**Hand-over after the visit: flanged differential pressure control valve, DN65**

The customer fits out blocks of flats and offices. When radiator valves close in one branch, the others get too much pressure, whistle and take too much flow. He wants one valve in each branch's return pipe that holds the pressure difference, limits the flow with all the branch's valves open, and lets an actuator or a hand shut the zone.

**Duty**
- 15 m³/h, with 15 to 35 kPa over the branch at that flow, set on site under pressure.
- 70 to 350 kPa available from the mains.
- Never more than 75 kPa over the branch when its valves close.
- Water or glycol mix, -5 to 105 °C. PN16, shell test at 24 bar.

**Must fit**
- Flanges EN 1092-2 DN65 PN16, with four 19 mm holes on 145 mm; 290 mm face to face (EN 558 series 1).
- 450 mm free above the pipe's centre and 260 mm below, without the actuator.
- His actuators sit below. They clamp a plain 42 mm neck and hook a 24 mm stem end with round grooves 41 and 47 mm from its tip. They give 400 N and up to 20 mm of travel.
- The supply pressure arrives by a thin tube with an R 1/16 end. His gauges use 1/8 inch needles.

**Handling**
- Two fitters lift it: 45 kg at most.
- Shut by hand in ten turns or fewer, with no more than 5 N m.
- The flow limit must be readable and lockable.

**Business**
1,500 a year, at a works cost of no more than 400 euros. We have our own turning, milling, assembly and water test rigs. Plastics and rubber moulders, forges, spring makers, sheet-metal shops, platers, die casters and iron and bronze foundries all supply us.

The designer's answer:

## What the water asks

The valve has two throttles in series: a control cone that sets the flow, and a regulator that holds the difference over branch and control cone together. With the control cone at Kv 36, 15 m³/h costs (15/36)² bar = 17 kPa. The regulator must therefore hold 32 to 52 kPa.

Three load cases size the rest:
- 24 bar on the whole shell.
- 350 kPa over the diaphragm when the actuator shuts the zone.
- Shutting by hand at 16 bar with the spring at its top setting.

## Two throttles in 290 mm

| Question | Chosen | Rejected | Why it loses |
|---|---|---|---|
| Place of the throttles | one axis, regulator from above, control cone from below | side by side, both from above | mouths of 206 and 140 mm need 346; 250 lies between the flange backs |
| Sensing the difference | rolling diaphragm, 120 mm effective | sliding piston of that size | the 66 mm cone seal drags an estimated 20 to 30 N; a 120 mm one would add nearly twice that, 3 to 5 kPa |
| Main spring | in the water, in a closed tower | in air, with a 10 mm rod through a seal | 79 mm² × 16 bar = 126 N, which shifts the setting by 11 kPa |
| Control cone | pressure-balanced | plain disc | 62 mm at 350 kPa is held shut by 1,060 N; a spring to reopen it would beat the 400 N actuator |

On one axis, a single ring carries both seats: a metal edge below for the control cone and a rubber facing above for the regulator. It is screwed up from below and comes out through the foot when the rubber is worn.

## Holding the difference

The diaphragm's area is 11,310 mm², so 10 kPa is 113 N. The main spring has 6.5 mm wire, 8 active coils and 7.6 N/mm. Its nut travels 60 mm, which compresses it by 36 to 96 mm: 274 to 730 N, or 24 to 64 kPa. The weight of the moving parts takes off about 1.5 kPa.

Closing by 15 mm adds 114 N, or 10 kPa. A stiffer spring would be shorter but would raise the pressure on a closed branch.

The regulator cone is a hollow sleeve. Its lip closes at about 64 mm and its guide seals at 66, so only about 200 mm² feels the drop across it. Pressure behind the control cone rises through it to the diaphragm's underside.

A 5 mm key turns the setting spindle through the hollow shut-off spindle. Two cast ribs stop the spring nut from turning. The spindle's hexagon slides in a wet cup, so static pressure doesn't shift the setting.

## Shutting by hand

The knob drives an M16 × 2 spindle down on the regulator: 0.5 mm of gap and 15 of stroke make 7.75 turns. It pushes against 844 N of spring and 407 N of water on its 18 mm piston. With the seat's squeeze and all drag, I estimate 3.8 N m with the thread greased.

## Limiting the flow, and the actuator

Open, the control cone leaves a ring gap 6.7 mm wide, about 1,150 mm². At 1 bar water runs at 14.1 m/s; with a coefficient of 0.62 that gives Kv 36.

A light spring pulls the cone open until the stem end meets a threaded stop. Screwing the stop in shortens the lift from 15 mm to nothing. A scale on it disappears into the neck, and a set screw locks it.

To shut, the actuator meets 111 N of spring and 126 N of water on the 10 mm stem. With seal drag I estimate 290 N.

## Shell and joints

At 24 bar the body's 9 mm wall carries 2.4 × 79/9 = 21 MPa, and the tower's wall round the spring at most 14 MPa. Grey iron of grade 250 carries that in the walls; bending in the covers' flanges, 12 and 9 mm thick, and round the mouths is still to be worked out before release. Bronze would spend the cost target on strength that isn't used, and thicker walls would spend the mass.

The top cover's six M10 bolts share 45.9 kN at 24 bar: 7.6 kN each, or 132 MPa. The cover seats on its joint face only. The spring support floats 0.5 mm above the body's ledge and is clamped on the diaphragm's rubber bead, which is squeezed from 4 to 3.4 mm.

## Materials and processes at 1,500 a year

| Pieces | Material | Process | What it asks of the shape |
|---|---|---|---|
| Body, two covers | cast iron, painted | sand cast, machined | draft, core prints at the mouths, stock on fitting faces |
| Neck, gland, seat ring, guide, control cone, cap and spring nuts, stem end, stop, shut-off spindle, coupling, fittings | brass | turned from bar, tube or hexagon | thread reliefs, lead-ins for seals |
| Regulator cone, setting spindle, stem | stainless 303 | turned, flats milled | fine finish under seals |
| Piston, spring support | stainless 304 | spun | one thickness, round bends |
| Clamp plate | stainless 304 | laser cut, tumbled | no burr on the rubber |
| Two coil springs | stainless 304 | cold coiled | ground ends, clear of solid length |
| Diaphragm, soft seat, nipple cores | EPDM | compression moulded, the diaphragm on woven aramid | flash off sealing faces |
| Knob, scale, setting ring | PA6 | injection moulded | even walls, draft |
| Cap straps | TPE | injection moulded | one pin through both eyes |

Spinning needs only a mandrel. Drawing dies for two sheet parts would weigh on 1,500 a year.

Bought: bolts, screws, the control cone's lock nut, O-rings, PTFE slippers and thrust washers, clip, disc springs, vent plug, setting key made to length.

## Building it up

1. Plug the sensing duct. Screw in the seat ring from below and the cone guide from above.
2. Build gland, stem, control cone, return spring and preset on the bottom cover. Centre it on the shut cone, then bolt it.
3. Stack piston, diaphragm and clamp plate on the regulator cone, set the disc springs and the setting spindle on top, and clamp all with the cap nut. Add support, main spring, spring nut and clip, and lower this unit in.
4. Bolt on the top cover, then screw in the neck with shut-off spindle and coupling.
5. Fit nipples, port and vent plug; test, set, and snap on the knob.

## Check against the brief

| Target | Verdict |
|---|---|
| 290 mm; flange drilling | met: 290, and four 19 mm holes on 145; the 185 mm rims have two flats, 180 apart, where EN 1092-2 has a round rim, so the customer is still to be asked |
| 450 above, 260 below | met as built: 375 and 225; setting is tight, since the key must reach 66 down and only 78 is free above the spindle, so a 5 mm T-handle key, 75 overall, goes in the box with each valve |
| 45 kg | estimated 36; to be weighed |
| 15 m³/h, 15 to 35 kPa over the branch | met by calculation: 32 to 52 kPa needed, 23 to 63 can be set; flow rig to confirm, and to test the key's torque under pressure |
| 70 to 350 kPa available | to be tested; 52 kPa is used at 15 m³/h, leaving 18 for regulator and passages |
| 75 kPa on a closed branch | to be tested; 52 + 10 + 3 of drag = 65 when the lip touches its seat, which leaves 10 kPa, or 113 N, to press it tight |
| Actuator 400 N, 20 mm | neck, stem end and grooves met; 15 mm met; 290 N to be tested |
| Ten turns, 5 N m | 7.75 met; 3.8 N m to be tested; missed while the sensing tube is shut |
| Limit readable and lockable | lock met by an M4 set screw; the scale reads lift, so a table of lift against flow must still come from the flow rig; its 3 mm ticks lie on only half its rim and can turn out of sight, so they must be repeated on the other half |
| Tube and gauge needles | met: Rp 1/16 port, 3.5 mm needle holes |
| 24 bar; -5 to 105 °C | to be tested with the sensing tube open; missed while it is shut, since the spring support would yield from about 5 bar; the EPDM and PTFE seals suit glycol mixes |
| 400 euros | not costed; served by grey iron, one ring for both seats, and spun sheet; suppliers' prices and our own machining times must be added up before release |

The sensing tube must be open during filling and testing. With no pressure in the tower, the spring support is estimated to yield from about 5 bar, and the knob can't shut the valve. One shut tap on the tube is enough for that, so before release the tower still needs a non-return valve that lets water in from under the diaphragm, and a relief that lets it back at 4 bar, above the 350 kPa of duty, since trapped water swells as it warms. The model has neither yet. Still to be worked out are a way for both past the diaphragm's clamped eye, and a bore that fills the tower before the difference reaches 5 bar. Both are to be tried at 16 bar with the tube shut; a valve shut by hand in that state reopens only once the tap is open.

Trade-offs, and what they leave open:
- The knob needs its grease. From a thread friction of about 0.22 it passes 5 N m at 16 bar and the top setting, so we must find a grease that lasts at 105 °C, or coat the thread.
- The flow limit assumes the branch's own resistance. Without it, 52 kPa would drive 36 × √0.52 = 26 m³/h. The customer has yet to give the branches' least resistance, which decides how far the stop is screwed in.
- Only the knob covers the pressure setting; it has no lock.
- Thread locker alone seals the duct plug, so the shell test must watch it; if it weeps, a taper plug replaces it.
- The body's foot ring and the cover's port boss are thick and need chills. The first castings are to be sectioned there.

design.py (build123d, millimetres) builds the pieces and their assembly, and ends with product, the parts list, where each made piece names the folder of its shop programs. Its other words: bodies: what moves as one, the first standing still; joins: how the copies of a body hold; joints: a tree, each at 0 in the pose drawn; after: joints that move first; holds_by: the pair that keeps a setting, or hand, or load; flexible: thin and springy; stops: copies that meet at the end of a range; couples: gears, screws, belts and cables; followers: pushed along until they touch; springs: their two ends; order: each copy with the way it comes from, and how far; show: about six seconds of the product at work; stands: false if it is held, hung or bolted down; mounted: what a wall, door or bench holds; comes_out: pulls right out; slings: cloth or cord fast to two bodies; yearly: how many are made in a year; spec: the ratings, loads, sizes and flows of such a product; turn: leaves its place by turning. Part 1 of 2:

FILE: design.py
"""Flanged differential pressure control valve with flow limiter, DN65 PN16."""
from functools import cache
from math import cos, degrees, radians, tan

from build123d import *

# Names that end in _Z are heights above the pipe's axis, with both valves fully open.

AXIS_HEIGHT = 225
STROKE = 15  # of either cone
PLAY = 0.1  # off the shaft of a sliding or sealed fit
PRESS = 0.08
CORD, SQUEEZED, GROOVE_W = 2.5, 2, 3.3  # O-rings that stand still, and their grooves
LIGHT_CORD, LIGHT_SQUEEZED, LIGHT_GROOVE_W = 2, 1.75, 2.7  # O-rings that slide or turn
SLIPPER_T, WASHER_T = 1, 1  # PTFE rings on the cones' seals, and PTFE thrust washers
LEAD_ANGLE = 30  # where a seal enters
STOCK, BLEND, DRAFT = 2.5, 3, 1.2  # on the castings
G1_4, G1_8, RP1_16 = (13.157, 1.337), (9.728, 0.907), (7.723, 0.907)  # ISO 228 and ISO 7 pipe threads

# Pipe flanges to EN 1092-2 DN65 PN16, face to face to EN 558 series 1
END, FLANGE_D, FLANGE_T, FLANGE_PCD, FLANGE_HOLE, PIPE_BORE = 145, 185, 20, 145, 19, 70
RAISED_D, RAISED_H, FLAT_Z = 118, 3, 90
SERRATIONS, SERRATION_DEEP = range(74, 115, 4), 0.1

# Body
BELLY_R, THROAT_X, THROAT_R, WALL = 88, 112, 47, 9
HEAD_D, HEAD_Z, HEAD_LOW_Z, WAIST_D, WAIST_Z = 206, 89, 63, 160, 38
FOOT_D, FOOT_Z = 140, -85
RIB_W, RIB_Z, RIB_STEP_X = 24, 80, 117
PAD_W, PAD_H, PAD_Z = 31, 16, -69
BOSS_D, BOSS_TOP_Z, SPOT_D = 24, 82, 25
NIPPLES = (-37, -100, 43), (-107, 0, -62)
NIPPLE_HOLES, DRILL_POINT = (26, 28), 2.15  # depths
DUCT_D, DUCT_L, DUCT_Z, DUCT_BEARING, DUCT_FALL = 5, 60, 62.5, 55, 14
DUCT_PLUG, DUCT_PLUG_L, DUCT_PLUG_AT = (6, 1), 6, 1  # the duct is drilled from outside, and plugged under the paint
BOLT, BOLT_HOLE = (10, 1.5), 11
TOP_PCD, TOP_BOLTS, TOP_BOLT_L, BOTTOM_PCD, BOTTOM_BOLTS, BOTTOM_BOLT_L = 182, 6, 30, 118, 4, 25
CEILING_Z, GUIDE_BOSS_Z, FLOOR_Z, WEB_Z, WEB_T, WEB_X = 37, 33, -56, 2, 16, 60  # water ways
SEAT_D, GUIDE_D, OPENING_D, CHAMBER_D, CHAMBER_Z, SEAT_PCD = 72, 82, 98, 130, 46, 82  # the seat's screw holes lie 6 clear of the opening's wall
GUIDE_SCREW, GUIDE_SCREW_L, GUIDE_SCREWS, GUIDE_PCD, GUIDE_HOLE, GUIDE_TAPPED = (4, 0.7), 10, 4, 92, 4.5, 8.5  # also for the seat
REGISTER_D, SUPPORT_Z, BEAD_GROOVE, BEAD_DEEP = 156, 78.5, (137, 150), 3.4
LEDGE_GAP = 0.5  # under the spring support's rim: the cover seats on its joint face only, and clamps the support on the diaphragm's bead

# Top cover, from its joint face
COVER_D, COVER_T, DOME_D, DOME_H = 203, 12, 160, 24
TOWER_FOOT_D, TOWER_D, BAND_D, BAND_FROM, SHOULDER_H, SHOULDER_R, CROWN_FOOT = 112, 107, 104, 154, 194, 16, 200
CROWN_D, TOWER_H = 63, 211
VENT_X, VENT_H, VENT_BOSS_D = 41, 198, 17
PORT_X, PORT_H, PORT_BOSS_D = 65, 37, 24
SPIGOT_H, SPIGOT_BORE, TOWER_BORES, TOWER_CEILING, NECK_STEP, TOP_SEAL_AT = 8, 138, (94, 88), 185, 197, -3.5
VENT_TAPPED, VENT_D, VENT_DEEP, PORT_DEEP = 12, 4, 26, 23
KEY_W, KEY_R, KEY_FROM, KEY_RAMP = 8, 38, 65, 15  # two ribs that keep the spring nut from turning

# Neck, from its step in the tower; shut-off spindle, from its back stop; knob, from its rim
NECK_THREAD, NECK_THREAD_H, NECK_AF, NECK_HEX_FROM, NECK_H = (50, 1.5), 28, 41, 30, 42
PILOT_D, PILOT_H, NECK_BORE, BACK_STOP, SHUT_THREAD = 42, 11, 18, 18, (16, 2)
SHUT_PISTON_H, SHUT_SEAL_AT, SHUT_THREAD_H, SHUT_GAP = 16, -5, 41, 0.5
JOURNAL_D, JOURNAL_H, JOURNAL_SEAL_AT, CUP_D, CUP_H, CUP_ROOF, CUP_HEX_H, CUP_VENT_D = 10, 26, -11, 17, 30, 4, 9, 3  # setting coupling
DRIVE_D, DRIVE_AF, DRIVE_H, KEY_WAY_D, BARB, BARB_AT = 13, 10, 11, 6.5, 0.4, 22
KNOB_Z, KNOB_D, KNOB_TOP_D, KNOB_H, KNOB_EDGE, DISH_D, DISH_DEEP = 324, 70, 67, 51, 7, 47, 1
FLUTES, FLUTE_R, FLUTE_DEEP, FLUTE_FROM, KNOB_TURN, NECK_TURN = 12, 5, 1, 14, 8, -7
KNOB_WALL, HUB_H, HUB_WALL, FINGER_H, KNOB_RIBS = 2.6, 25, 2, 13, 6

# Regulator
SEAT_BORE, SEAT_FLANGE_D, SEAT_H, SEAT_SEAL_AT, FLANGE_H, SOFT_D, SOFT_T, SOFT_SQUEEZE = 60, 96, 19, 6, 4, 68, 3, 0.6
CONE_D, CONE_LIP_D, CONE_HEAD_D, CONE_HEAD_T, GUIDE_FLANGE_D, GUIDE_H, CONE_SEAL_AT = 66, 63, 72, 8, 102, 20, -14
CONE_HUB_D, COLLAR_D, STUD, STUD_H, SENSE_D, SENSE_PCD = 38, 29, (24, 1.5), 27, 4, 52
PISTON_T, PISTON_D, PISTON_H, PISTON_EDGE, PISTON_HOLE, PLATE_T, PLATE_D, PLATE_HOLE = 2.5, 110, 13, 5, 38.5, 2, 104, 24.5
SKIN, FABRIC_T, FOLD_DEEP, FOLD_R, BEAD, BEAD_H, LIP_EDGE, EYE_D, EYE_T, EYE_CLAMPED = 1.2, 0.3, 17, 4.9, (140, 148), 4, 3, 44, 2, 1.6
SUPPORT_D, SUPPORT_T, SUPPORT_HUB_D, SUPPORT_HUB_H, SUPPORT_HOLE, SUPPORT_AF, DAMPER_D, DAMPER_PCD = 155, 2.5, 54, 8, 33, 32.6, 4, 120
CAP_AF, CAP_LIP, SPINDLE_HEAD_D, SPINDLE_HEAD_H, SHANK_D = 32, 4, 21.5, 5, 16
# Two DIN 2093 C20 in series brake the setting: 225 N, and 150 to 260 N if their room is 0.35 off
DISC_D, DISC_BORE, DISC_T, DISC_FREE, DISC_FITTED, DISC_PILOT_H = 20, 10.2, 0.5, 1.15, 0.8, 4
SET_THREAD, SET_TRAVEL, TIP_AF, SOCKET_AF, SOCKET_H = (14, 2), 60, 8, 5, 7.5
CLIP_Z, CLIP_D, CLIP_OUTER, CLIP_T, CLIP_SHAFT_D, CLIP_SHAFT_H = 247, 9, 18.5, 1.1, 11.5, 4
NUT_D, NUT_T, NUT_HUB_D, NUT_H, NOTCH_W, NOTCH_R = 82, 7, 56, 20, 16, 34.5  # 3 clear of the cast tower all round
# 7.6 N/mm sets 23 to 63 kPa, drawn at 43; the stroke adds up to 10 kPa
MAIN_SPRING = dict(wire=6.5, outer=70, active_coils=8, free_length=195)

# Bottom cover and gland, from the cover's outer face
LID_T, GLAND_D, GLAND_H, GLAND_TAPER, MOUTH_D, LOCK_AT = 9, 42, 45, 5, 36, 26
LID_SPIGOT_H, GLAND_THREAD, GLAND_AF, GLAND_HEX_H, GLAND_SEAL_H = 14, (40, 1.5), 46, 10, 9
LID_PLAY = 0.3  # the cover is centred on the shut cone before its bolts are tightened
STEM_GUIDE_D, SPRING_ROOF, STOP_ROOM, POCKET_D = 26, 12, 8, 21
BALANCE_D, BALANCE_PLAY, BALANCE_BORE, BALANCE_HOLE, BALANCE_PCD, SKIRT_H = 62, 0.4, 44, 4, 34, 26  # as wide as the seat's edge
STOP_THREAD, STOP_THREAD_H, LAND_D, SLEEVE_D, LOCK, LOCK_L = (33, 1.5), 12, 30, 29, (4, 0.7), 6
STOP_BORE, SLOT_W, LUG_H = 25.2, 4, 3
SCALE_D, SCALE_H, RING_D, RING_H, RING_Z, GLAND_TURN = 33.5, 19, 36.5, 6, -163, 30
DIVISIONS, TICK_W, TICK_DEEP, LADDER_X, STAIR_X, STAIR_STEP = 5, 0.6, 0.3, 8, -21, 4
END_D, END_GROOVES, END_GROOVE_R, END_GROOVE_DEEP, END_LINE = 24, (41, 47), 2, 1.3, 38
END_COLLAR_D, END_COLLAR_H, END_SOCKET_AF, END_SOCKET_H = 29.5, 3, 6, 6
STEM_D, STEM_WAIST, STEM_THREAD, STEM_THREAD_H, STEM_SEALS = 10, 60, (6, 1), 12, (6, 12)
STEM_ROD_D, STEM_WAIST_D, STEM_AF, STEM_FLATS_AT, STEM_FLATS_H = STEM_D - PLAY / 2, 9.5, 8, 10, 10
PLUG_D, PLUG_RIM, PLUG_NOSE_D, PLUG_H, PLUG_BORE_H, PLUG_WELL_D, SEAT_CHAMFER = 68, 4, 44, 24, 15, 24, 1  # control cone
RETURN_SPRING = dict(wire=2.2, outer=20, active_coils=18, free_length=110, fitted_length=70)  # 80 N open, 110 N shut

# Fittings
PORT_AF, PORT_HEX_H, NIPPLE_AF, NIPPLE_HEX_H, CAP_D, CAP_H, BUTTON_D = 17, 6, 14, 16, 13, 8.5, 6
STRAP_T, STRAP_W, STRAP_REACH, STRAP_EYES, STRAP_TURNS = 1.5, 4, 8, (15, 9), (200, 10)
PIPE_THREAD_H, CAP_THREAD, CAP_THREAD_H, STRAP_NECK_D, BUTTON_NECK_D = 12, (10, 1), 4.5, 8.5, 4
CORE_BORE, CORE_FLOOR, CORE_D, CORE_H, FUNNEL_H, PRICK_D, RETAINER_H = 7, -12, 8, 10, 3, 0.4, 9
NEEDLE_D, PORT_BORE, PORT_TAPPED, CAP_DEEP, CAP_CORD = 3.5, 3, 9, 7, 3  # for a gauge's 1/8 inch needle

# Heights that follow from these
WEB_LOW_Z = WEB_Z - WEB_T
SEAT_Z = WEB_LOW_Z + SEAT_H
LIP_Z = SEAT_Z + STROKE - SOFT_SQUEEZE
PISTON_Z = SUPPORT_Z - PLATE_T - EYE_CLAMPED
CONE_H = PISTON_Z - PISTON_T - LIP_Z
SLEEVE_H = CHAMBER_Z + FLANGE_H + STROKE - LIP_Z
SENSE_AT = (SLEEVE_H + CONE_H) / 2
STUD_Z = SUPPORT_Z - PLATE_T + STUD_H
SPINDLE_Z = STUD_Z + 2 * DISC_FITTED
CAP_ROOF = SPINDLE_Z + SPINDLE_HEAD_H + WASHER_T - SUPPORT_Z
NUT_Z = CLIP_Z - SET_TRAVEL / 2 - NUT_H
SET_FROM = CLIP_Z - SET_TRAVEL - NUT_H - SPINDLE_Z
SPRING_Z = SUPPORT_Z + SUPPORT_T
MAIN_SPRING["fitted_length"] = NUT_Z + NUT_H - NUT_T - SPRING_Z
NECK_Z = HEAD_Z + NECK_STEP
SHUT_Z = NECK_Z + BACK_STOP
COUPLING_Z = SHUT_Z - SHUT_PISTON_H - WASHER_T
JOURNAL_ROOF = COUPLING_Z + JOURNAL_H + 1 - SHUT_Z
TIP_Z = COUPLING_Z - CUP_ROOF - SHUT_GAP
KNOB_ROOF = KNOB_H - DISH_DEEP - KNOB_WALL
SHUT_H = KNOB_Z + KNOB_ROOF - SHUT_Z
LID_Z = FOOT_Z - LID_T
LID_H = LID_T + LID_SPIGOT_H
STOP_TOP_Z = LID_Z - LOCK_AT + LOCK[0] / 2 + STOP_THREAD_H
STOP_H = STOP_TOP_Z - RING_Z
END_H = AXIS_HEIGHT + STOP_TOP_Z + WASHER_T + END_COLLAR_H
STEM_Z = LID_Z + SPRING_ROOF - RETURN_SPRING["fitted_length"]
POCKET_FLOOR = AXIS_HEIGHT + STEM_Z
PLUG_Z = WEB_LOW_Z - FLANGE_H - STROKE - PLUG_RIM - (PLUG_D - SEAT_BORE) / 2 + SEAT_CHAMFER
STEM_H = PLUG_Z - STEM_Z
STEM_GUIDE_H = PLUG_Z - LID_Z
BALANCE_H = STEM_GUIDE_H - 1
BALANCE_SEAL_AT = BALANCE_H - 4
LEAD_IN = 1 / tan(radians(LEAD_ANGLE))
STRAP_SPAN = CAP_H + STRAP_T
GUIDE_SEAL_AT = (GUIDE_BOSS_Z - CHAMBER_Z) / 2
BOTTOM_SEAL_AT = LID_T + LID_SPIGOT_H / 2
TOP_HOLES = PolarLocations(TOP_PCD / 2, TOP_BOLTS, 30).locations
BOTTOM_HOLES = PolarLocations(BOTTOM_PCD / 2, BOTTOM_BOLTS, 45).locations
GUIDE_HOLES = PolarLocations(GUIDE_PCD / 2, GUIDE_SCREWS, 45).locations
SEAT_HOLES = PolarLocations(SEAT_PCD / 2, GUIDE_SCREWS, 45).locations
FLANGE_HOLES = PolarLocations(FLANGE_PCD / 2, 4, 45).locations
FLANGE_FACES = [Plane((way * END, 0, 0), x_dir=(0, way, 0), z_dir=(way, 0, 0)) for way in (1, -1)]
DUCT_OUT = Vector(-1, 0, 0).rotate(Axis.Y, DUCT_FALL).rotate(Axis.Z, DUCT_BEARING)
DUCT_MOUTH = Plane(Vector(*NIPPLES[0][:2], DUCT_Z) + DUCT_OUT * BOSS_D / 2, z_dir=DUCT_OUT)
UP, DOWN = (Align.CENTER, Align.CENTER, Align.MIN), (Align.CENTER, Align.CENTER, Align.MAX)
CUT = Mode.SUBTRACT


def R(radius):
    """Marks a corner of an outline as rounded."""
    return -radius


def outline(*corners, plane=Plane.XZ):
    """A sketch through corners (x, y); a third number is a chamfer, or R(radius)."""
    with BuildSketch(plane) as sketch:
        Polygon(*[corner[:2] for corner in corners], align=None)
        for x, y, size in (corner for corner in corners if len(corner) > 2):
            vertex = sketch.vertices().sort_by_distance((x, y, 0))[0]
            chamfer(vertex, size) if size > 0 else fillet(vertex, -size)
    return sketch.sketch


def section(*corners):
    """The half section of a round piece, from corners (diameter, height)."""
    return outline(*[(d / 2, *rest) for d, *rest in corners])


def groove(inner, outer, z, width):
    revolve(section((inner, z), (outer, z), (outer, z + width), (inner, z + width)), mode=CUT)


def seal_groove(bore, z):
    groove(bore - 2 * SQUEEZED, bore + 1, z - GROOVE_W / 2, GROOVE_W)


def light_groove(d, z, inside=False, slipper=0):
    """For a seal that moves on the diameter d: in the shaft, or inside the bore."""
    way = 1 if inside else -1
    groove(d - way, d + 2 * way * (LIGHT_SQUEEZED + slipper), z - LIGHT_GROOVE_W / 2, LIGHT_GROOVE_W)


def lead_in(bore, z, way, size=1):
    """Two corners from a face into its bore, which runs up (1) or down (-1)."""
    return (bore + 2 * size, z), (bore, z + way * size * LEAD_IN)


def socket(flats, z, depth):
    with BuildSketch(Plane.XY.offset(z)) as key:
        RegularPolygon(flats / 2, 6, major_radius=False)
    extrude(key.sketch, depth, mode=CUT)


def corners_of(flats):
    return flats / cos(radians(30))


def hexagon(flats, z, height):
    """Trims what lies in this height to a hexagon."""
    with BuildSketch(Plane.XY.offset(z)) as waste:
        Circle(flats)
        RegularPolygon(flats / 2, 6, major_radius=False, mode=CUT)
    extrude(waste.sketch, height, mode=CUT)


def root(thread):
    """The diameter of a male thread's relief."""
    return round(thread[0] - 1.4 * thread[1], 1)


def tapped_depth(bolt_length, grip):
    return bolt_length - grip + 5


def belly(inset, *ends):
    """Half the globe's outline along the pipe, closed over these points at each end."""
    with BuildSketch() as sketch:
        with BuildLine():
            arc = ThreePointArc((-THROAT_X, THROAT_R - inset), (0, BELLY_R - inset), (THROAT_X, THROAT_R - inset))
            Polyline(arc @ 1, *ends, *[(-x, r) for x, r in ends[::-1]], arc @ 0)
        make_face()
    return sketch.sketch


def nipple_boss():
    x, y, z = NIPPLES[0]
    with BuildPart() as boss:
        with BuildSketch():
            with BuildLine():
                left = PolarLine((x - BOSS_D / 2, y), 60, 90 + DRAFT)
                right = PolarLine((x + BOSS_D / 2, y), 60, 90 - DRAFT)
                TangentArc(left @ 0, right @ 0, tangent=-(left % 0))
                Line(left @ 1, right @ 1)
            make_face()
        extrude(amount=HEAD_Z, dir=(0, 0, 1))
        slopes = outline((y + 70, z - 3), (y - 15, z - 1), (y - 15, BOSS_TOP_Z - 1), (y + 70, BOSS_TOP_Z + 1), plane=Plane.YZ)
        extrude(slopes, END, both=True, mode=Mode.INTERSECT)
        ends = boss.faces().sort_by(Axis.Z)
        fillet(ends[0].edges() + ends[-1].edges(), 2)
    return boss.part


def flange_rib():
    inner, outer, top = HEAD_D / 2 - 14, END - FLANGE_T + 4, FLAT_Z + 0.3
    with BuildPart() as rib:
        side = outline((inner, THROAT_R - 8), (outer, THROAT_R - 8), (outer, top), (RIB_STEP_X, top), (RIB_STEP_X - 2, RIB_Z), (inner, RIB_Z))
        extrude(side, RIB_W / 2, both=True, taper=2)
        fillet([edge for face in rib.faces().filter_by(Axis.Y) for edge in face.edges()], 2)
    return rib.part


def pipe_flange():
    """Its back is drafted both ways from the parting."""
    back, front, rim = END - FLANGE_T, END - RAISED_H, FLANGE_D / 2
    with BuildPart() as flange:
        with BuildSketch(Plane.YZ.offset(front)):
            Circle(rim)
        extrude(amount=-FLANGE_T)
        rise = (rim + 1) * tan(radians(DRAFT)) / 2
        roof = outline((END, -rim - 1), (END, rim + 1), (back + rise, rim + 1), (back - rise, 0), (back + rise, -rim - 1), plane=Plane.XY)
        extrude(roof, FLANGE_D, both=True, mode=Mode.INTERSECT)
        fillet(flange.edges().filter_by(GeomType.ELLIPSE), 2)
    return flange.part


@cache
def body_outside():
    """The skin of the casting."""
    back = END - FLANGE_T
    throat = [(THROAT_X, THROAT_R, 9), (back - 6, THROAT_R - 1, 6), (back - 2, THROAT_R + 5, 6)]
    globe = belly(0, *[(x, r) for x, r, _ in throat[1:]], (back + 2, THROAT_R + 18), (back + 2, 0)).face()
    for x, r, radius in throat:
        globe = globe.fillet_2d(radius, [globe.vertices().sort_by_distance((way * x, r, 0))[0] for way in (1, -1)])
    with BuildPart() as body:
        revolve(globe.rotate(Axis.X, 90), Axis.X)
        revolve(section((0, WAIST_Z - 10), (WAIST_D - 18, WAIST_Z - 10), (HEAD_D, HEAD_LOW_Z, R(5)), (HEAD_D, HEAD_Z), (0, HEAD_Z)).rotate(Axis.Z, 90))
        with Locations((0, 0, FOOT_Z - 5)):
            Cylinder(FOOT_D / 2, 60, align=UP)
        fillet(body.edges().filter_by(GeomType.BSPLINE), 4)
        with Locations((0, 0, FOOT_Z)):
            Cylinder(FOOT_D / 2 + 1, 10, align=DOWN, mode=CUT)
        add(nipple_boss())
        fillet(body.edges(Select.NEW), BLEND)
        with PolarLocations(0, 2):
            add(pipe_flange())
        x, _, z = NIPPLES[1]
        with BuildSketch(Plane.XY.offset(z - 1.5)):
            with Locations((x - BOSS_D / 4, 0)):
                SlotCenterToCenter(BOSS_D / 2, BOSS_D)
        extrude(amount=25, taper=-3)
        fillet(body.edges(Select.NEW), 2)
        with PolarLocations(0, 2):
            add(flange_rib())
        fillet([edge for edge in body.edges(Select.NEW) if edge.center().Z < RIB_Z - 5 and abs(edge.center().Y) > RIB_W / 2 - 2], BLEND)
        with BuildSketch(Plane.XZ.offset(FOOT_D / 2 - 4)):
            with Locations((0, PAD_Z)):
                RectangleRounded(PAD_W + 2, PAD_H + 2, 3)
        extrude(amount=5, taper=15)
    return body.part


@cache
def water_ways():
    """The inlet's room under the web and the outlet's room over it."""
    top, low, bottom = CEILING_Z + 2, WEB_LOW_Z - 2, FLOOR_Z - 2
    with BuildPart() as room:
        revolve(belly(WALL, (THROAT_X + 8, PIPE_BORE / 2), (END + 1, PIPE_BORE / 2), (END + 1, 0)).rotate(Axis.X, 90), Axis.X)
        with Locations((0, 0, FLOOR_Z)):
            Box(3 * END, END * 2, CEILING_Z - FLOOR_Z, align=UP, mode=Mode.INTERSECT)
        web = outline((-WEB_X - 1, top), (-WEB_X + 5, WEB_Z, R(6)), (WEB_X + 1, WEB_Z, R(16)), (WEB_X + 11, bottom),
                      (WEB_X, bottom), (WEB_X - 8, low, R(6)), (-WEB_X - 4, low, R(16)), (-WEB_X - 12, top))
        extrude(web, BELLY_R, both=True, mode=CUT)
        levels = room.edges().filter_by(Axis.Y).group_by(Axis.Z)
        fillet(room.edges().filter_by(GeomType.BSPLINE) + room.edges().filter_by(GeomType.HYPERBOLA) + levels[0] + levels[-1], BLEND)
        with Locations((0, 0, GUIDE_BOSS_Z)):
            Cone(GUIDE_PCD / 2 + 3, GUIDE_PCD / 2 + 9, top - GUIDE_BOSS_Z, align=UP, mode=CUT)
    return room.part

def body_bores():
    """All that is bored on the upright axis."""
    lip, bead, ledge = SUPPORT_Z - SKIN, SUPPORT_Z - BEAD_DEEP, SUPPORT_Z - LEDGE_GAP
    return section((0, FOOT_Z), *lead_in(OPENING_D, FOOT_Z, 1), (OPENING_D, FLOOR_Z + 1), (SEAT_FLANGE_D + 1, FLOOR_Z + 1),
                   (SEAT_FLANGE_D + 1, WEB_LOW_Z), *lead_in(SEAT_D, WEB_LOW_Z, 1), (SEAT_D, WEB_Z + 5), (GUIDE_D, WEB_Z + 5), *lead_in(GUIDE_D, CHAMBER_Z, -1)[::-1],
                   (CHAMBER_D, CHAMBER_Z), (CHAMBER_D, lip, R(LIP_EDGE)), (BEAD_GROOVE[0], lip), (BEAD_GROOVE[0], bead), (BEAD_GROOVE[1], bead),
                   (BEAD_GROOVE[1], ledge), (REGISTER_D, ledge), *lead_in(REGISTER_D, HEAD_Z, -1)[::-1], (0, HEAD_Z))


def make_body():
    tap_drill = G1_4[0] - G1_4[1]
    with BuildPart() as body:
        add(body_outside())
        Box(2 * END, 2 * END, 2 * FLAT_Z, mode=Mode.INTERSECT)
        teeth = [p for d in SERRATIONS for p in ((d - 0.5, 0), (d, -SERRATION_DEEP))]
        raised_face = revolve(section((0, -RAISED_H), (RAISED_D + 2 * RAISED_H, -RAISED_H), (RAISED_D, 0), *teeth[::-1], (0, 0)), mode=Mode.PRIVATE)
        with Locations(*FLANGE_FACES):
            add(raised_face)
            with Locations(*FLANGE_HOLES):
                Hole(FLANGE_HOLE / 2, FLANGE_T + 2)
        add(water_ways(), mode=CUT)
        revolve(body_bores(), mode=CUT)
        with Locations(Plane.XY.offset(HEAD_Z)), Locations(*TOP_HOLES):
            Hole(BOLT[0] / 2, tapped_depth(TOP_BOLT_L, COVER_T))
        with Locations(Plane.XY.offset(FOOT_Z).rotated((180, 0, 0))), Locations(*BOTTOM_HOLES):
            Hole(BOLT[0] / 2, tapped_depth(BOTTOM_BOLT_L, LID_T))
        with Locations(Plane.XY.offset(CHAMBER_Z)), Locations(*GUIDE_HOLES):
            Hole(GUIDE_SCREW[0] / 2, GUIDE_TAPPED)
        with Locations((0, 0, WEB_LOW_Z)), Locations(*SEAT_HOLES):
            Cylinder(GUIDE_SCREW[0] / 2, GUIDE_TAPPED, align=UP, mode=CUT)
        for place, depth in zip(NIPPLES, NIPPLE_HOLES):
            with Locations(place):
                Cylinder(SPOT_D / 2, 6, align=DOWN, mode=CUT)
                Cylinder(G1_4[0] / 2, PIPE_THREAD_H + 3, align=UP, mode=CUT)
                add(revolve(section((0, 0), (tap_drill, 0), (tap_drill, depth), (0, depth + DRILL_POINT)), mode=Mode.PRIVATE), mode=CUT)
        # The duct leads through the upper nipple's hole to the chamber's foot, below where the diaphragm rolls
        with Locations(DUCT_MOUTH):
            Hole(DUCT_D / 2, DUCT_L)
            Hole(DUCT_PLUG[0] / 2, BOSS_D / 2)
    return body.part


def cover_outside():
    """The skin of the cast dome and tower, with stock on its ends."""
    with BuildPart() as cover:
        skin = section((0, 0), (DOME_D + 9, 0), (DOME_D + 9, COVER_T - 3), (DOME_D - 27, COVER_T + 9, R(25)), (TOWER_FOOT_D, DOME_H, R(5)),
                       (TOWER_D, SHOULDER_H, R(SHOULDER_R)), (CROWN_D + 0.5, CROWN_FOOT, R(3)), (CROWN_D - 0.5, TOWER_H + STOCK), (0, TOWER_H + STOCK))
        revolve(skin.rotate(Axis.Z, 180))
        with BuildSketch(Plane.YZ.offset(TOWER_FOOT_D / 2 - 10)):
            with Locations((0, PORT_H - PORT_BOSS_D / 2)):
                SlotCenterToCenter(PORT_BOSS_D, PORT_BOSS_D, rotation=90)
        extrude(amount=PORT_X + 1.5 - TOWER_FOOT_D / 2 + 10)
        fillet(cover.edges(Select.NEW), BLEND)
        with Locations((VENT_X, 0, VENT_H + 1)):
            Cone(VENT_BOSS_D / 2 + 1.5, VENT_BOSS_D / 2, 16, align=DOWN)
        fillet([edge for edge in cover.edges(Select.NEW) if edge.bounding_box().min.Z < VENT_H], 2)
    return cover.part


def tower_room():
    with BuildPart() as room:
        revolve(section((0, -SPIGOT_H), (SPIGOT_BORE + 0.5, -SPIGOT_H), (SPIGOT_BORE, 4, R(4)), (TOWER_BORES[0], DOME_H - 7, R(10)),
                        (TOWER_BORES[1], TOWER_CEILING - 7, R(6)), (PILOT_D + 10, TOWER_CEILING), (0, TOWER_CEILING)))
        key = outline((TOWER_BORES[0] / 2 + 1, KEY_FROM - KEY_RAMP), (KEY_R, KEY_FROM), (KEY_R - 0.5, TOWER_CEILING + 1), (TOWER_BORES[0] / 2 + 1, TOWER_CEILING + 1), plane=Plane.YZ)
        side, top = KEY_W / 2, TOWER_CEILING + 1
        point = outline((1, KEY_FROM - KEY_RAMP), (side, KEY_FROM + 2), (side, top), (-side, top), (-side, KEY_FROM + 2), (-1, KEY_FROM - KEY_RAMP))
        keys = extrude(key + key.rotate(Axis.Z, 180), KEY_W, both=True, mode=Mode.PRIVATE)
        add(keys & extrude(point, TOWER_D, both=True, mode=Mode.PRIVATE), mode=CUT)
        fillet(room.edges(Select.NEW), 2)
    return room.part


def make_top_cover():
    relief = NECK_THREAD[0] + 0.5
    with BuildPart() as cover:
        add(cover_outside())
        revolve(section((0, -SPIGOT_H), (REGISTER_D - PLAY, -SPIGOT_H, 0.8), (REGISTER_D - PLAY, 0), (COVER_D, 0, 0.5), (COVER_D, COVER_T, 1), (0, COVER_T)))
        revolve(section((0, TOWER_H), (BAND_D, TOWER_H), (BAND_D, BAND_FROM), (TOWER_FOOT_D, BAND_FROM - 2), (TOWER_FOOT_D, TOWER_H + 5), (0, TOWER_H + 5)), mode=CUT)
        seal_groove(REGISTER_D, TOP_SEAL_AT)
        add(tower_room(), mode=CUT)
        revolve(section((0, TOWER_CEILING - 1), (PILOT_D, TOWER_CEILING - 1), (PILOT_D, NECK_STEP, 1), (relief, NECK_STEP), (relief, NECK_STEP + 3),
                        (NECK_THREAD[0], NECK_STEP + 3), (NECK_THREAD[0], TOWER_H), (0, TOWER_H)), mode=CUT)
        with Locations(Plane.XY.offset(COVER_T)), Locations(*TOP_HOLES):
            Hole(BOLT_HOLE / 2, COVER_T + 1)
        with Locations((VENT_X, 0, VENT_H)):
            Cylinder(VENT_BOSS_D / 2 + 0.5, 5, align=UP, mode=CUT)
            Hole(G1_8[0] / 2, VENT_TAPPED)
            Hole(VENT_D / 2, VENT_DEEP)
        with Locations(Plane.YZ.offset(PORT_X)), Locations((0, PORT_H)):
            Cylinder(SPOT_D / 2, 5, align=UP, mode=CUT)
            Hole(G1_4[0] / 2, PORT_DEEP)
    return cover.part


def make_bottom_cover():
    boss = BALANCE_D - BALANCE_PLAY  # the control cone's skirt slides over it
    with BuildPart() as cover:
        revolve(section((GLAND_D, 0, 1), (FOOT_D, 0, 1), (FOOT_D, LID_T, 0.5), (OPENING_D - LID_PLAY, LID_T), (OPENING_D - LID_PLAY, LID_H, 1),
                        (boss, LID_H, R(2)), (boss, BALANCE_H, 0.5), (BALANCE_BORE, BALANCE_H), (BALANCE_BORE, LID_H),
                        (GLAND_THREAD[0], LID_H), (GLAND_THREAD[0], GLAND_SEAL_H + 1), (GLAND_D, GLAND_SEAL_H + 1)))
        seal_groove(OPENING_D, BOTTOM_SEAL_AT)
        light_groove(BALANCE_D, BALANCE_SEAL_AT, slipper=SLIPPER_T)
        with Locations(*BOTTOM_HOLES):
            Hole(BOLT_HOLE / 2)
    return cover.part


def make_neck():
    outer, across = NECK_THREAD[0], corners_of(NECK_AF)
    with BuildPart() as neck:
        revolve(section(*lead_in(NECK_BORE, -PILOT_H, 1)[::-1], (PILOT_D - PLAY, -PILOT_H, 1), (PILOT_D - PLAY, 0), (outer, 0, 1), (outer, NECK_THREAD_H - 1.2),
                        (across - 0.3, NECK_THREAD_H), (across - 0.3, NECK_H, 2), (SHUT_THREAD[0], NECK_H), (SHUT_THREAD[0], BACK_STOP), (NECK_BORE, BACK_STOP)))
        seal_groove(PILOT_D, -PILOT_H / 2)
        hexagon(NECK_AF, NECK_HEX_FROM, NECK_H)
    return neck.part


def make_shut_off_spindle():
    """Its thread lies dry and is greased: the knob takes 2 N m on the way, and under 4 to seat at 16 bar."""
    piston, barb = NECK_BORE - PLAY, SHUT_H - BARB_AT
    with BuildPart() as spindle:
        revolve(section(*lead_in(JOURNAL_D, -SHUT_PISTON_H, 1, 0.5)[::-1], (piston, -SHUT_PISTON_H, 0.5), (piston, 0, 0.3),
                        (SHUT_THREAD[0], 0), (SHUT_THREAD[0], SHUT_THREAD_H - 1.5), (DRIVE_D, SHUT_THREAD_H), (DRIVE_D, SHUT_H, 1),
                        (KEY_WAY_D, SHUT_H), (KEY_WAY_D, JOURNAL_ROOF), (JOURNAL_D, JOURNAL_ROOF)))
        light_groove(NECK_BORE, SHUT_SEAL_AT)
        light_groove(JOURNAL_D, JOURNAL_SEAL_AT, inside=True)
        groove(root(SHUT_THREAD), NECK_BORE, 0, 5)
        groove(DRIVE_D - 1.2, DRIVE_D + 1, barb - 2, 3)
        with Locations((0, 0, SHUT_H)), PolarLocations(DRIVE_AF / 2 + 2, 4):
            Box(4, DRIVE_D, DRIVE_H + 0.5, align=DOWN, mode=CUT)
    return spindle.part


def make_setting_coupling():
    """The setting spindle slides in its cup, wet all round, so line pressure doesn't shift the setting.
    That pressure keeps it up on its washer; its journal is longer than the stroke, and can't leave the seal."""
    journal, room = JOURNAL_D - PLAY / 2, TIP_AF + 2
    with BuildPart() as coupling:
        revolve(section((TIP_AF + PLAY, -CUP_H, 1), (CUP_D, -CUP_H, 0.5), (CUP_D, 0), (journal, 0), (journal, JOURNAL_H - 2), (journal - 1, JOURNAL_H), (0, JOURNAL_H),
                        (0, -CUP_ROOF), (room, -CUP_ROOF), (room, CUP_HEX_H - CUP_H), (TIP_AF + PLAY, CUP_HEX_H - CUP_H)))
        socket(TIP_AF + 2 * PLAY, -CUP_H, CUP_HEX_H)
        socket(SOCKET_AF + PLAY, JOURNAL_H, -SOCKET_H)  # for a 5 mm T-handle key, 3 N m at most
        with Locations((0, 0, JOURNAL_H)):
            Hole(SOCKET_AF / 2, SOCKET_H + 1)
        with Locations(Plane.YZ.offset(CUP_D / 2)), Locations((0, -CUP_ROOF - CUP_VENT_D)):
            Hole(CUP_VENT_D / 2, CUP_D / 2)
    return coupling.part


def make_knob():
    lean = (KNOB_D - KNOB_TOP_D) / 2 / KNOB_H
    bore, hub, mouth, barb = DRIVE_D + 2 * PLAY, DRIVE_D + 2 * HUB_WALL, KNOB_ROOF - HUB_H, KNOB_ROOF - BARB_AT
    with BuildPart() as knob:
        revolve(section((KNOB_D - 2 * KNOB_WALL, 0), (KNOB_D, 0), (KNOB_TOP_D, KNOB_H, R(KNOB_EDGE)), (DISH_D, KNOB_H), (DISH_D - 2, KNOB_H - DISH_DEEP),
                        (0, KNOB_H - DISH_DEEP), (0, KNOB_ROOF), (DISH_D, KNOB_ROOF), (DISH_D + 4, KNOB_H - KNOB_WALL),
                        (KNOB_TOP_D - 2 * KNOB_WALL - 0.8, KNOB_H - KNOB_WALL, R(KNOB_EDGE - KNOB_WALL))))
        # The hub grips the spindle's square; its four ramped fingers snap into the groove, and let go to a pull
        revolve(section((bore + 0.4, mouth), (hub, mouth), (hub + 0.6, KNOB_ROOF), (bore, KNOB_ROOF), (bore + 0.3, barb + 1.4),
                        (DRIVE_D - 2 * BARB, barb + 0.4), (DRIVE_D - 2 * BARB, barb - 0.4)))
        with PolarLocations(0, 4):
            flat, foot = DRIVE_AF / 2 + PLAY, KNOB_ROOF - DRIVE_H
            add(extrude(outline((flat + 0.1, foot), (bore / 2 + 0.6, foot), (bore / 2 + 0.6, KNOB_ROOF), (flat, KNOB_ROOF)), DRIVE_AF / 2 - 0.5, both=True, mode=Mode.PRIVATE))
        with PolarLocations(0, 2, 45, 180):
            add(extrude(outline((-2, mouth), (2, mouth), (1.6, mouth + FINGER_H), (-1.6, mouth + FINGER_H)), hub, both=True, mode=Mode.PRIVATE), mode=CUT)
        with BuildSketch(Plane.XY.offset(KNOB_ROOF + 1.2)):
            with PolarLocations((hub + KNOB_TOP_D - KNOB_WALL - 3) / 4, KNOB_RIBS):
                Rectangle((KNOB_TOP_D - KNOB_WALL - hub) / 2, 1.4)
        extrude(amount=-DRIVE_H, taper=1)
        with PolarLocations(KNOB_D / 2 - lean * FLUTE_FROM + FLUTE_R - FLUTE_DEEP, FLUTES), Locations(Location((0, 0, FLUTE_FROM), (0, -degrees(lean), 0))):
            add(revolve(section((0, -FLUTE_R), (2 * FLUTE_R, -FLUTE_R, R(FLUTE_R - 0.5)), (2 * FLUTE_R, KNOB_H), (0, KNOB_H)), mode=Mode.PRIVATE), mode=CUT)
    return knob.part


def make_seat_ring():
    """Screwed up to the web, so that it comes out when the soft seat is worn."""
    with BuildPart() as seat:
        revolve(section((SEAT_BORE, -FLANGE_H, SEAT_CHAMFER), (SEAT_FLANGE_D, -FLANGE_H, 0.5), (SEAT_FLANGE_D, 0), (SEAT_D - PLAY, 0),
                        (SEAT_D - PLAY, SEAT_H, 0.8), (SOFT_D, SEAT_H), (SOFT_D, SEAT_H - SOFT_T), (SEAT_BORE, SEAT_H - SOFT_T)))
        seal_groove(SEAT_D, SEAT_SEAL_AT)
        with Locations(*SEAT_HOLES):
            Hole(GUIDE_HOLE / 2)
    return seat.part


def make_soft_seat():
    with BuildPart() as seat:
        revolve(section((SEAT_BORE, 0), (SOFT_D, 0), (SOFT_D, SOFT_T), (SEAT_BORE, SOFT_T, 0.5)))
    return seat.part


def make_cone_guide():
    with BuildPart() as guide:
        revolve(section((CONE_D, -GUIDE_H, 0.5), (GUIDE_D - PLAY, -GUIDE_H, 1), (GUIDE_D - PLAY, 0), (GUIDE_FLANGE_D, 0),
                        (GUIDE_FLANGE_D, FLANGE_H, 0.5), (CONE_D, FLANGE_H, 1)))
        seal_groove(GUIDE_D, GUIDE_SEAL_AT)
        light_groove(CONE_D, CONE_SEAL_AT, inside=True, slipper=SLIPPER_T)
        with Locations(*GUIDE_HOLES):
            Hole(GUIDE_HOLE / 2)
    return guide.part


def make_regulator_cone():
    """Its head backs the piston, and lands on the guide when the lip has squeezed the soft seat by a fifth."""
    outer, hub = CONE_D - PLAY, CONE_H + PISTON_T
    collar, top = hub + EYE_CLAMPED, STUD_Z - LIP_Z
    with BuildPart() as cone:
        revolve(section((CONE_LIP_D, 0), (outer - 1, 0), (outer, 2), (outer, SLEEVE_H), (CONE_HEAD_D, SLEEVE_H), (CONE_HEAD_D, CONE_H, 0.5), (CONE_HUB_D, CONE_H),
                        (CONE_HUB_D, hub), (COLLAR_D, hub), (COLLAR_D, collar), (STUD[0], collar), (STUD[0], top, 1), (DISC_BORE, top), (DISC_BORE, top - DISC_PILOT_H - 1),
                        (0, top - DISC_PILOT_H - 1), (0, CONE_H - CONE_HEAD_T), (SEAT_BORE, CONE_H - CONE_HEAD_T, R(1)), (SEAT_BORE, 6)))
        groove(root(STUD), STUD[0] + 1, collar, 3)
        with Locations((0, 0, CONE_H)), PolarLocations(SENSE_PCD / 2, 2, 90):
            Hole(SENSE_D / 2, CONE_HEAD_T + 1)
        with Locations((0, 0, SENSE_AT)), PolarLocations(CONE_HEAD_D / 2, 2, 90), Locations(Plane.YZ):
            Hole(SENSE_D / 2, (CONE_HEAD_D - SENSE_PCD) / 2)
    return cone.part


def make_piston():
    t, inner, hole = PISTON_T, PISTON_D - 2 * PISTON_T, PISTON_HOLE
    with BuildPart() as piston:
        revolve(section((hole, 0), (PISTON_D, 0, R(PISTON_EDGE)), (PISTON_D, -PISTON_H), (inner, -PISTON_H), (inner, -t, R(PISTON_EDGE - t)), (hole, -t)))
    return piston.part


def diaphragm_layer(t, start=COLLAR_D + 1, end=sum(BEAD) / 2):
    """From the piston's top over the fold and the body's lip into the bead, t above the underside."""
    lip, inner, outer = SUPPORT_Z - SKIN - PISTON_Z + t, PISTON_D + 2 * t, CHAMBER_D - 2 * t
    return [(start, t), (inner, t, R(PISTON_EDGE + t)), (inner, t - FOLD_DEEP, R(FOLD_R - t)), (outer, t - FOLD_DEEP, R(FOLD_R - t)),
            (outer, lip, R(LIP_EDGE + t)), (end, lip)]


def make_diaphragm_fabric():
    """Woven aramid on the low-pressure side; the fold pulls on it with 7 N/mm at 16 bar."""
    with BuildPart() as fabric:
        revolve(section(*diaphragm_layer(0), *diaphragm_layer(FABRIC_T)[::-1]))
    return fabric.part


def make_diaphragm():
    """Rolling diaphragm, 120 effective, vulcanised on to its fabric."""
    top = SUPPORT_Z - PISTON_Z
    with BuildPart() as diaphragm:
        revolve(section(*diaphragm_layer(FABRIC_T), (sum(BEAD) / 2, top - SKIN), (BEAD[0], top - SKIN), (BEAD[0], top - BEAD_H, R(1)), (BEAD[1], top - BEAD_H, R(1)),
                        *diaphragm_layer(SKIN, EYE_D + 2, BEAD[1])[::-1], (EYE_D, EYE_T), (COLLAR_D + 1, EYE_T)))
    return diaphragm.part


def make_clamp_plate():
    with BuildPart() as plate:
        Cylinder(PLATE_D / 2, PLATE_T, align=UP)
        Hole(PLATE_HOLE / 2)
    return plate.part

def make_cap_nut():
    across, height, relief = corners_of(CAP_AF), CAP_ROOF + CAP_LIP, STUD_H - PLATE_T
    with BuildPart() as nut:
        revolve(section((STUD[0], 0), (across + 0.2, 0, 2), (across + 0.2, height, 2), (SHANK_D + 0.2, height), (SHANK_D + 0.2, CAP_ROOF, 0.5), (STUD[0], CAP_ROOF)))
        groove(STUD[0] - 1, STUD[0] + 0.5, relief, CAP_ROOF - relief)
        hexagon(CAP_AF, 0, height)
    return nut.part


def make_spring_support():
    """The cap nut slides in its hexagon, so that setting doesn't twist the diaphragm."""
    t, hub, high, rim = SUPPORT_T, SUPPORT_HUB_D, SUPPORT_HUB_H, SUPPORT_D
    with BuildPart() as support:
        revolve(section((SUPPORT_HOLE, high), (hub - 2 * t, high, R(t)), (hub - 2 * t, 0, R(2 * t)), (rim, 0), (rim, t),
                        (hub, t, R(t)), (hub, high + t, R(2 * t)), (SUPPORT_HOLE, high + t)))
        socket(SUPPORT_AF, 0, high + t)
        with PolarLocations(DAMPER_PCD / 2, 2, 90):
            Hole(DAMPER_D / 2)
    return support.part


def make_setting_spindle():
    clip, height, tip, pilot = CLIP_Z - SPINDLE_Z, TIP_Z - SPINDLE_Z, TIP_AF + 1, DISC_BORE - 2 * PLAY
    shaft = clip + CLIP_SHAFT_H
    with BuildPart() as spindle:
        revolve(section((0, -DISC_PILOT_H), (pilot, -DISC_PILOT_H, 0.5), (pilot, 0), (SPINDLE_HEAD_D, 0, 0.5), (SPINDLE_HEAD_D, SPINDLE_HEAD_H, 0.5),
                        (SHANK_D, SPINDLE_HEAD_H), (SHANK_D, SET_FROM), (SET_THREAD[0], SET_FROM), (SET_THREAD[0], clip - 3), (CLIP_SHAFT_D, clip - 1.5),
                        (CLIP_SHAFT_D, shaft), (tip, shaft + 1), (tip, height, 1), (0, height)))
        groove(root(SET_THREAD), SHANK_D, SET_FROM, 4)
        groove(CLIP_D, CLIP_SHAFT_D + 1, clip, CLIP_T + 0.05)
        hexagon(TIP_AF, shaft + 2, height)
    return spindle.part


def make_spring_nut():
    with BuildPart() as nut:
        revolve(section((SET_THREAD[0], 0), (NUT_HUB_D, 0, 2), (NUT_HUB_D, NUT_H - NUT_T), (NUT_D, NUT_H - NUT_T), (NUT_D, NUT_H, 1), (SET_THREAD[0], NUT_H)))
        with BuildSketch():
            with PolarLocations(NOTCH_R + 10, 2, 90):
                RectangleRounded(20, NOTCH_W, 3)
        extrude(amount=NUT_H, mode=CUT)
    return nut.part


def make_spring(wire, outer, fitted_length, **_):
    """The room that a coil spring takes; its ends are closed and ground."""
    return make_ring(outer - 2 * wire, outer, fitted_length)


def make_gland():
    """The open control cone lands on its top, so that the stem's seals stay in their bore."""
    across, band, mouth = corners_of(GLAND_AF) + 0.2, GLAND_D - PLAY, SCALE_D + 0.7
    scale_room, relief, thread = -GLAND_H + STROKE + 2, STOP_THREAD[0] + 0.4, -LOCK_AT + 4
    with BuildPart() as gland:
        revolve(section((mouth, -GLAND_H), (MOUTH_D, -GLAND_H), (GLAND_D, -GLAND_H + GLAND_TAPER, R(5)), (GLAND_D, -GLAND_HEX_H), (across, -GLAND_HEX_H, 3),
                        (across, 0, 3), (band, 0), (band, GLAND_SEAL_H, 0.5), (GLAND_THREAD[0], GLAND_SEAL_H), (GLAND_THREAD[0], LID_H, 1),
                        (STEM_GUIDE_D, LID_H), (STEM_GUIDE_D, STEM_GUIDE_H, 1), *lead_in(STEM_D, STEM_GUIDE_H, -1), (STEM_D, SPRING_ROOF), (POCKET_D, SPRING_ROOF),
                        (POCKET_D, STOP_ROOM), (STOP_THREAD[0], STOP_ROOM), (STOP_THREAD[0], thread), (relief, thread), (relief, scale_room), (mouth, scale_room)))
        seal_groove(GLAND_D, GLAND_SEAL_H / 2)
        groove(root(GLAND_THREAD), GLAND_D, GLAND_SEAL_H, 3)
        groove(STOP_THREAD[0] - 1, relief, STOP_ROOM - 4, 4)
        hexagon(GLAND_AF, -GLAND_HEX_H, GLAND_HEX_H)
        with Locations(Plane.XZ.offset(GLAND_D / 2)), Locations((0, -LOCK_AT)):
            Hole(LOCK[0] / 2, 8)
    return gland.part


def make_preset_stop():
    """Its thread is greased: it turns with 0.7 N m at 6 bar, and 1 at 16. Two slots take the ring's lugs, and under them a face spanner."""
    # Ring and scale are pressed on a knurl whose crests are 0.4 larger than their bores; it is drawn plain
    shoulder, thread = RING_H + SCALE_H, STOP_H - STOP_THREAD_H
    with BuildPart() as stop:
        revolve(section((STOP_BORE, 0), (SLEEVE_D + PRESS, 0, 0.5), (SLEEVE_D + PRESS, shoulder), (LAND_D, shoulder), (LAND_D, thread),
                        (STOP_THREAD[0], thread), (STOP_THREAD[0], STOP_H, 1), (STOP_BORE, STOP_H, 0.2)))
        Box(LAND_D, SLOT_W, RING_H + 0.5, align=UP, mode=CUT)
    return stop.part


def make_scale():
    """The gland's edge is the pointer: the full ring is shut, and each tick a fifth of the lift."""
    zero = LID_Z - GLAND_H - STROKE - RING_Z - RING_H
    with BuildPart() as sleeve:
        revolve(section((SLEEVE_D, 0), (SCALE_D, 0), (SCALE_D, SCALE_H), (SLEEVE_D + 0.4, SCALE_H), (SLEEVE_D, 6)))
        groove(SCALE_D - 2 * TICK_DEEP, SCALE_D + 1, zero - TICK_W / 2, TICK_W)
        for k in range(1, DIVISIONS + 1):
            with BuildSketch(Plane.XY.offset(zero + k * STROKE / DIVISIONS - TICK_W / 2)):
                Circle(SCALE_D / 2 + 1)
                Circle(SCALE_D / 2 - TICK_DEEP, mode=CUT)
                with BuildSketch(mode=Mode.INTERSECT):
                    with Locations((LADDER_X, 0)):
                        Rectangle(2 + 2 * k, SCALE_D, align=(Align.MIN, Align.MAX))
                    with Locations((STAIR_X + STAIR_STEP * k, 0)):
                        Rectangle(STAIR_STEP, SCALE_D, align=(Align.MIN, Align.MAX))
            extrude(amount=TICK_W, mode=CUT)
    return sleeve.part


def make_setting_ring():
    with BuildPart() as ring:
        revolve(section((SLEEVE_D, 0), (RING_D - 0.2, 0, R(0.8)), (RING_D, RING_H), (SLEEVE_D, RING_H)))
        with Locations((0, 0, RING_H)), PolarLocations(STOP_BORE / 2 + 1.5, 2):
            Box(3, SLOT_W - PLAY, LUG_H, align=DOWN)
    return ring.part


def make_stem_end():
    collar = END_H - END_COLLAR_H
    with BuildPart() as end:
        revolve(section((0, 0), (END_D, 0, 0.5), (END_D, collar), (END_COLLAR_D, collar), (END_COLLAR_D, END_H, 0.5), (POCKET_D, END_H), (POCKET_D, POCKET_FLOOR), (0, POCKET_FLOOR)))
        with Locations((0, 0, POCKET_FLOOR)):
            Hole(STEM_THREAD[0] / 2, STEM_THREAD_H + 5)
        Cylinder(END_SOCKET_AF / 2, END_SOCKET_H + 1, align=UP, mode=CUT)
        socket(END_SOCKET_AF + PLAY, 0, END_SOCKET_H)  # to screw it on by
        with Locations(*[(0, 0, z) for z in END_GROOVES]):
            Torus(END_D / 2 + END_GROOVE_R - END_GROOVE_DEEP, END_GROOVE_R, mode=CUT)
        groove(END_D - 0.6, END_D + 1, END_LINE - 0.3, 0.6)
    return end.part


def make_stem():
    d, rod, waist, top = STEM_THREAD[0], STEM_ROD_D, STEM_WAIST_D, STEM_H + PLUG_BORE_H + STEM_THREAD_H - 1
    with BuildPart() as stem:
        revolve(section((0, -STEM_THREAD_H), (d, -STEM_THREAD_H, 0.7), (d, 0), (waist, 0), (waist, STEM_WAIST), (rod, STEM_WAIST), (rod, STEM_H), (d, STEM_H), (d, top, 0.7), (0, top)))
        groove(root(STEM_THREAD), STEM_D, -2, 2)
        groove(root(STEM_THREAD), STEM_D, STEM_H + PLUG_BORE_H - 3, 2)
        for z in STEM_SEALS:
            light_groove(STEM_D, RETURN_SPRING["fitted_length"] + z)
        with Locations((0, 0, STEM_FLATS_AT)), PolarLocations(STEM_AF / 2 + 1, 2):
            Box(2, STEM_D, STEM_FLATS_H, align=UP, mode=CUT)
    return stem.part


def make_control_cone():
    """The nose stays in the seat, so that the flow follows the lift: Kv is about 36 when open.
    Two holes bring the pressure behind the seat under the skirt, so that the water neither shuts nor opens it."""
    throat, bore = SEAT_BORE - 0.6, STEM_THREAD[0] + PLAY
    with BuildPart() as cone:
        revolve(section((bore, 0), (BALANCE_D, 0, R(0.5)), *lead_in(BALANCE_D, -SKIRT_H, 1)[::-1], (PLUG_D, -SKIRT_H, 0.5), (PLUG_D, PLUG_RIM),
                        (throat, PLUG_RIM + (PLUG_D - throat) / 2), (PLUG_NOSE_D, PLUG_H), (PLUG_WELL_D, PLUG_H, 0.5), (PLUG_WELL_D, PLUG_BORE_H), (bore, PLUG_BORE_H)))
        with PolarLocations(BALANCE_PCD / 2, 2, 90):
            Hole(BALANCE_HOLE / 2)
    return cone.part


def make_impulse_port():
    """G1/4 into the tower, set in thread sealant; Rp 1/16 for the impulse tube."""
    across = corners_of(PORT_AF) + 0.2
    with BuildPart() as port:
        revolve(section((PORT_BORE, -PIPE_THREAD_H), (G1_4[0], -PIPE_THREAD_H, 0.9), (G1_4[0], 0), (across, 0, 1.4), (across, PORT_HEX_H, 2),
                        (RP1_16[0], PORT_HEX_H, 0.6), (RP1_16[0], PORT_HEX_H - PORT_TAPPED + 1.5),
                        (RP1_16[0] - RP1_16[1], PORT_HEX_H - PORT_TAPPED + 1.5), (RP1_16[0] - RP1_16[1], PORT_HEX_H - PORT_TAPPED), (PORT_BORE, PORT_HEX_H - PORT_TAPPED - 1.1)))
        groove(root(G1_4), G1_4[0] + 1, -2.5, 2.5)
        hexagon(PORT_AF, 0, PORT_HEX_H)
    return port.part


def make_test_nipple():
    """G1/4 into the body, set in thread sealant."""
    across, neck = corners_of(NIPPLE_AF) + 0.2, -NIPPLE_HEX_H - STRAP_T
    tip = neck - CAP_THREAD_H
    with BuildPart() as nipple:
        revolve(section((NEEDLE_D, tip, 0.4), (CAP_THREAD[0], tip, 0.7), (CAP_THREAD[0], -NIPPLE_HEX_H), (across, -NIPPLE_HEX_H, 1.2), (across, 0, 0.5),
                        (G1_4[0], 0), (G1_4[0], PIPE_THREAD_H, 0.9), (CORE_BORE, PIPE_THREAD_H, 0.6), (CORE_BORE, CORE_FLOOR), (NEEDLE_D, CORE_FLOOR)))
        groove(root(G1_4), G1_4[0] + 1, 0, 2.5)
        groove(STRAP_NECK_D, CAP_THREAD[0] + 1, neck, STRAP_T)
        hexagon(NIPPLE_AF, -NIPPLE_HEX_H, NIPPLE_HEX_H)
    return nipple.part


def make_nipple_core(pierced=True):
    """Drawn free: the nipple's bore squeezes it shut, until a gauge's needle is pushed through."""
    # Moulded solid, then pierced from funnel to funnel; that takes no rubber away and closes again, but is drawn as a fine hole
    with BuildPart() as core:
        revolve(section((0, FUNNEL_H), (NEEDLE_D, 0), (CORE_D, 0, 0.8), (CORE_D, CORE_H, 0.8), (NEEDLE_D, CORE_H), (0, CORE_H - FUNNEL_H)))
        if pierced:
            Hole(PRICK_D / 2)
    return core.part


def make_core_retainer():
    """Pressed in flush behind the core, it takes the needle's push."""
    outer = CORE_BORE + PRESS / 2
    with BuildPart() as retainer:
        revolve(section((NEEDLE_D, -RETAINER_H, 0.4), (outer, -RETAINER_H, 0.3), (outer, 0), (NEEDLE_D, 0)))
    return retainer.part
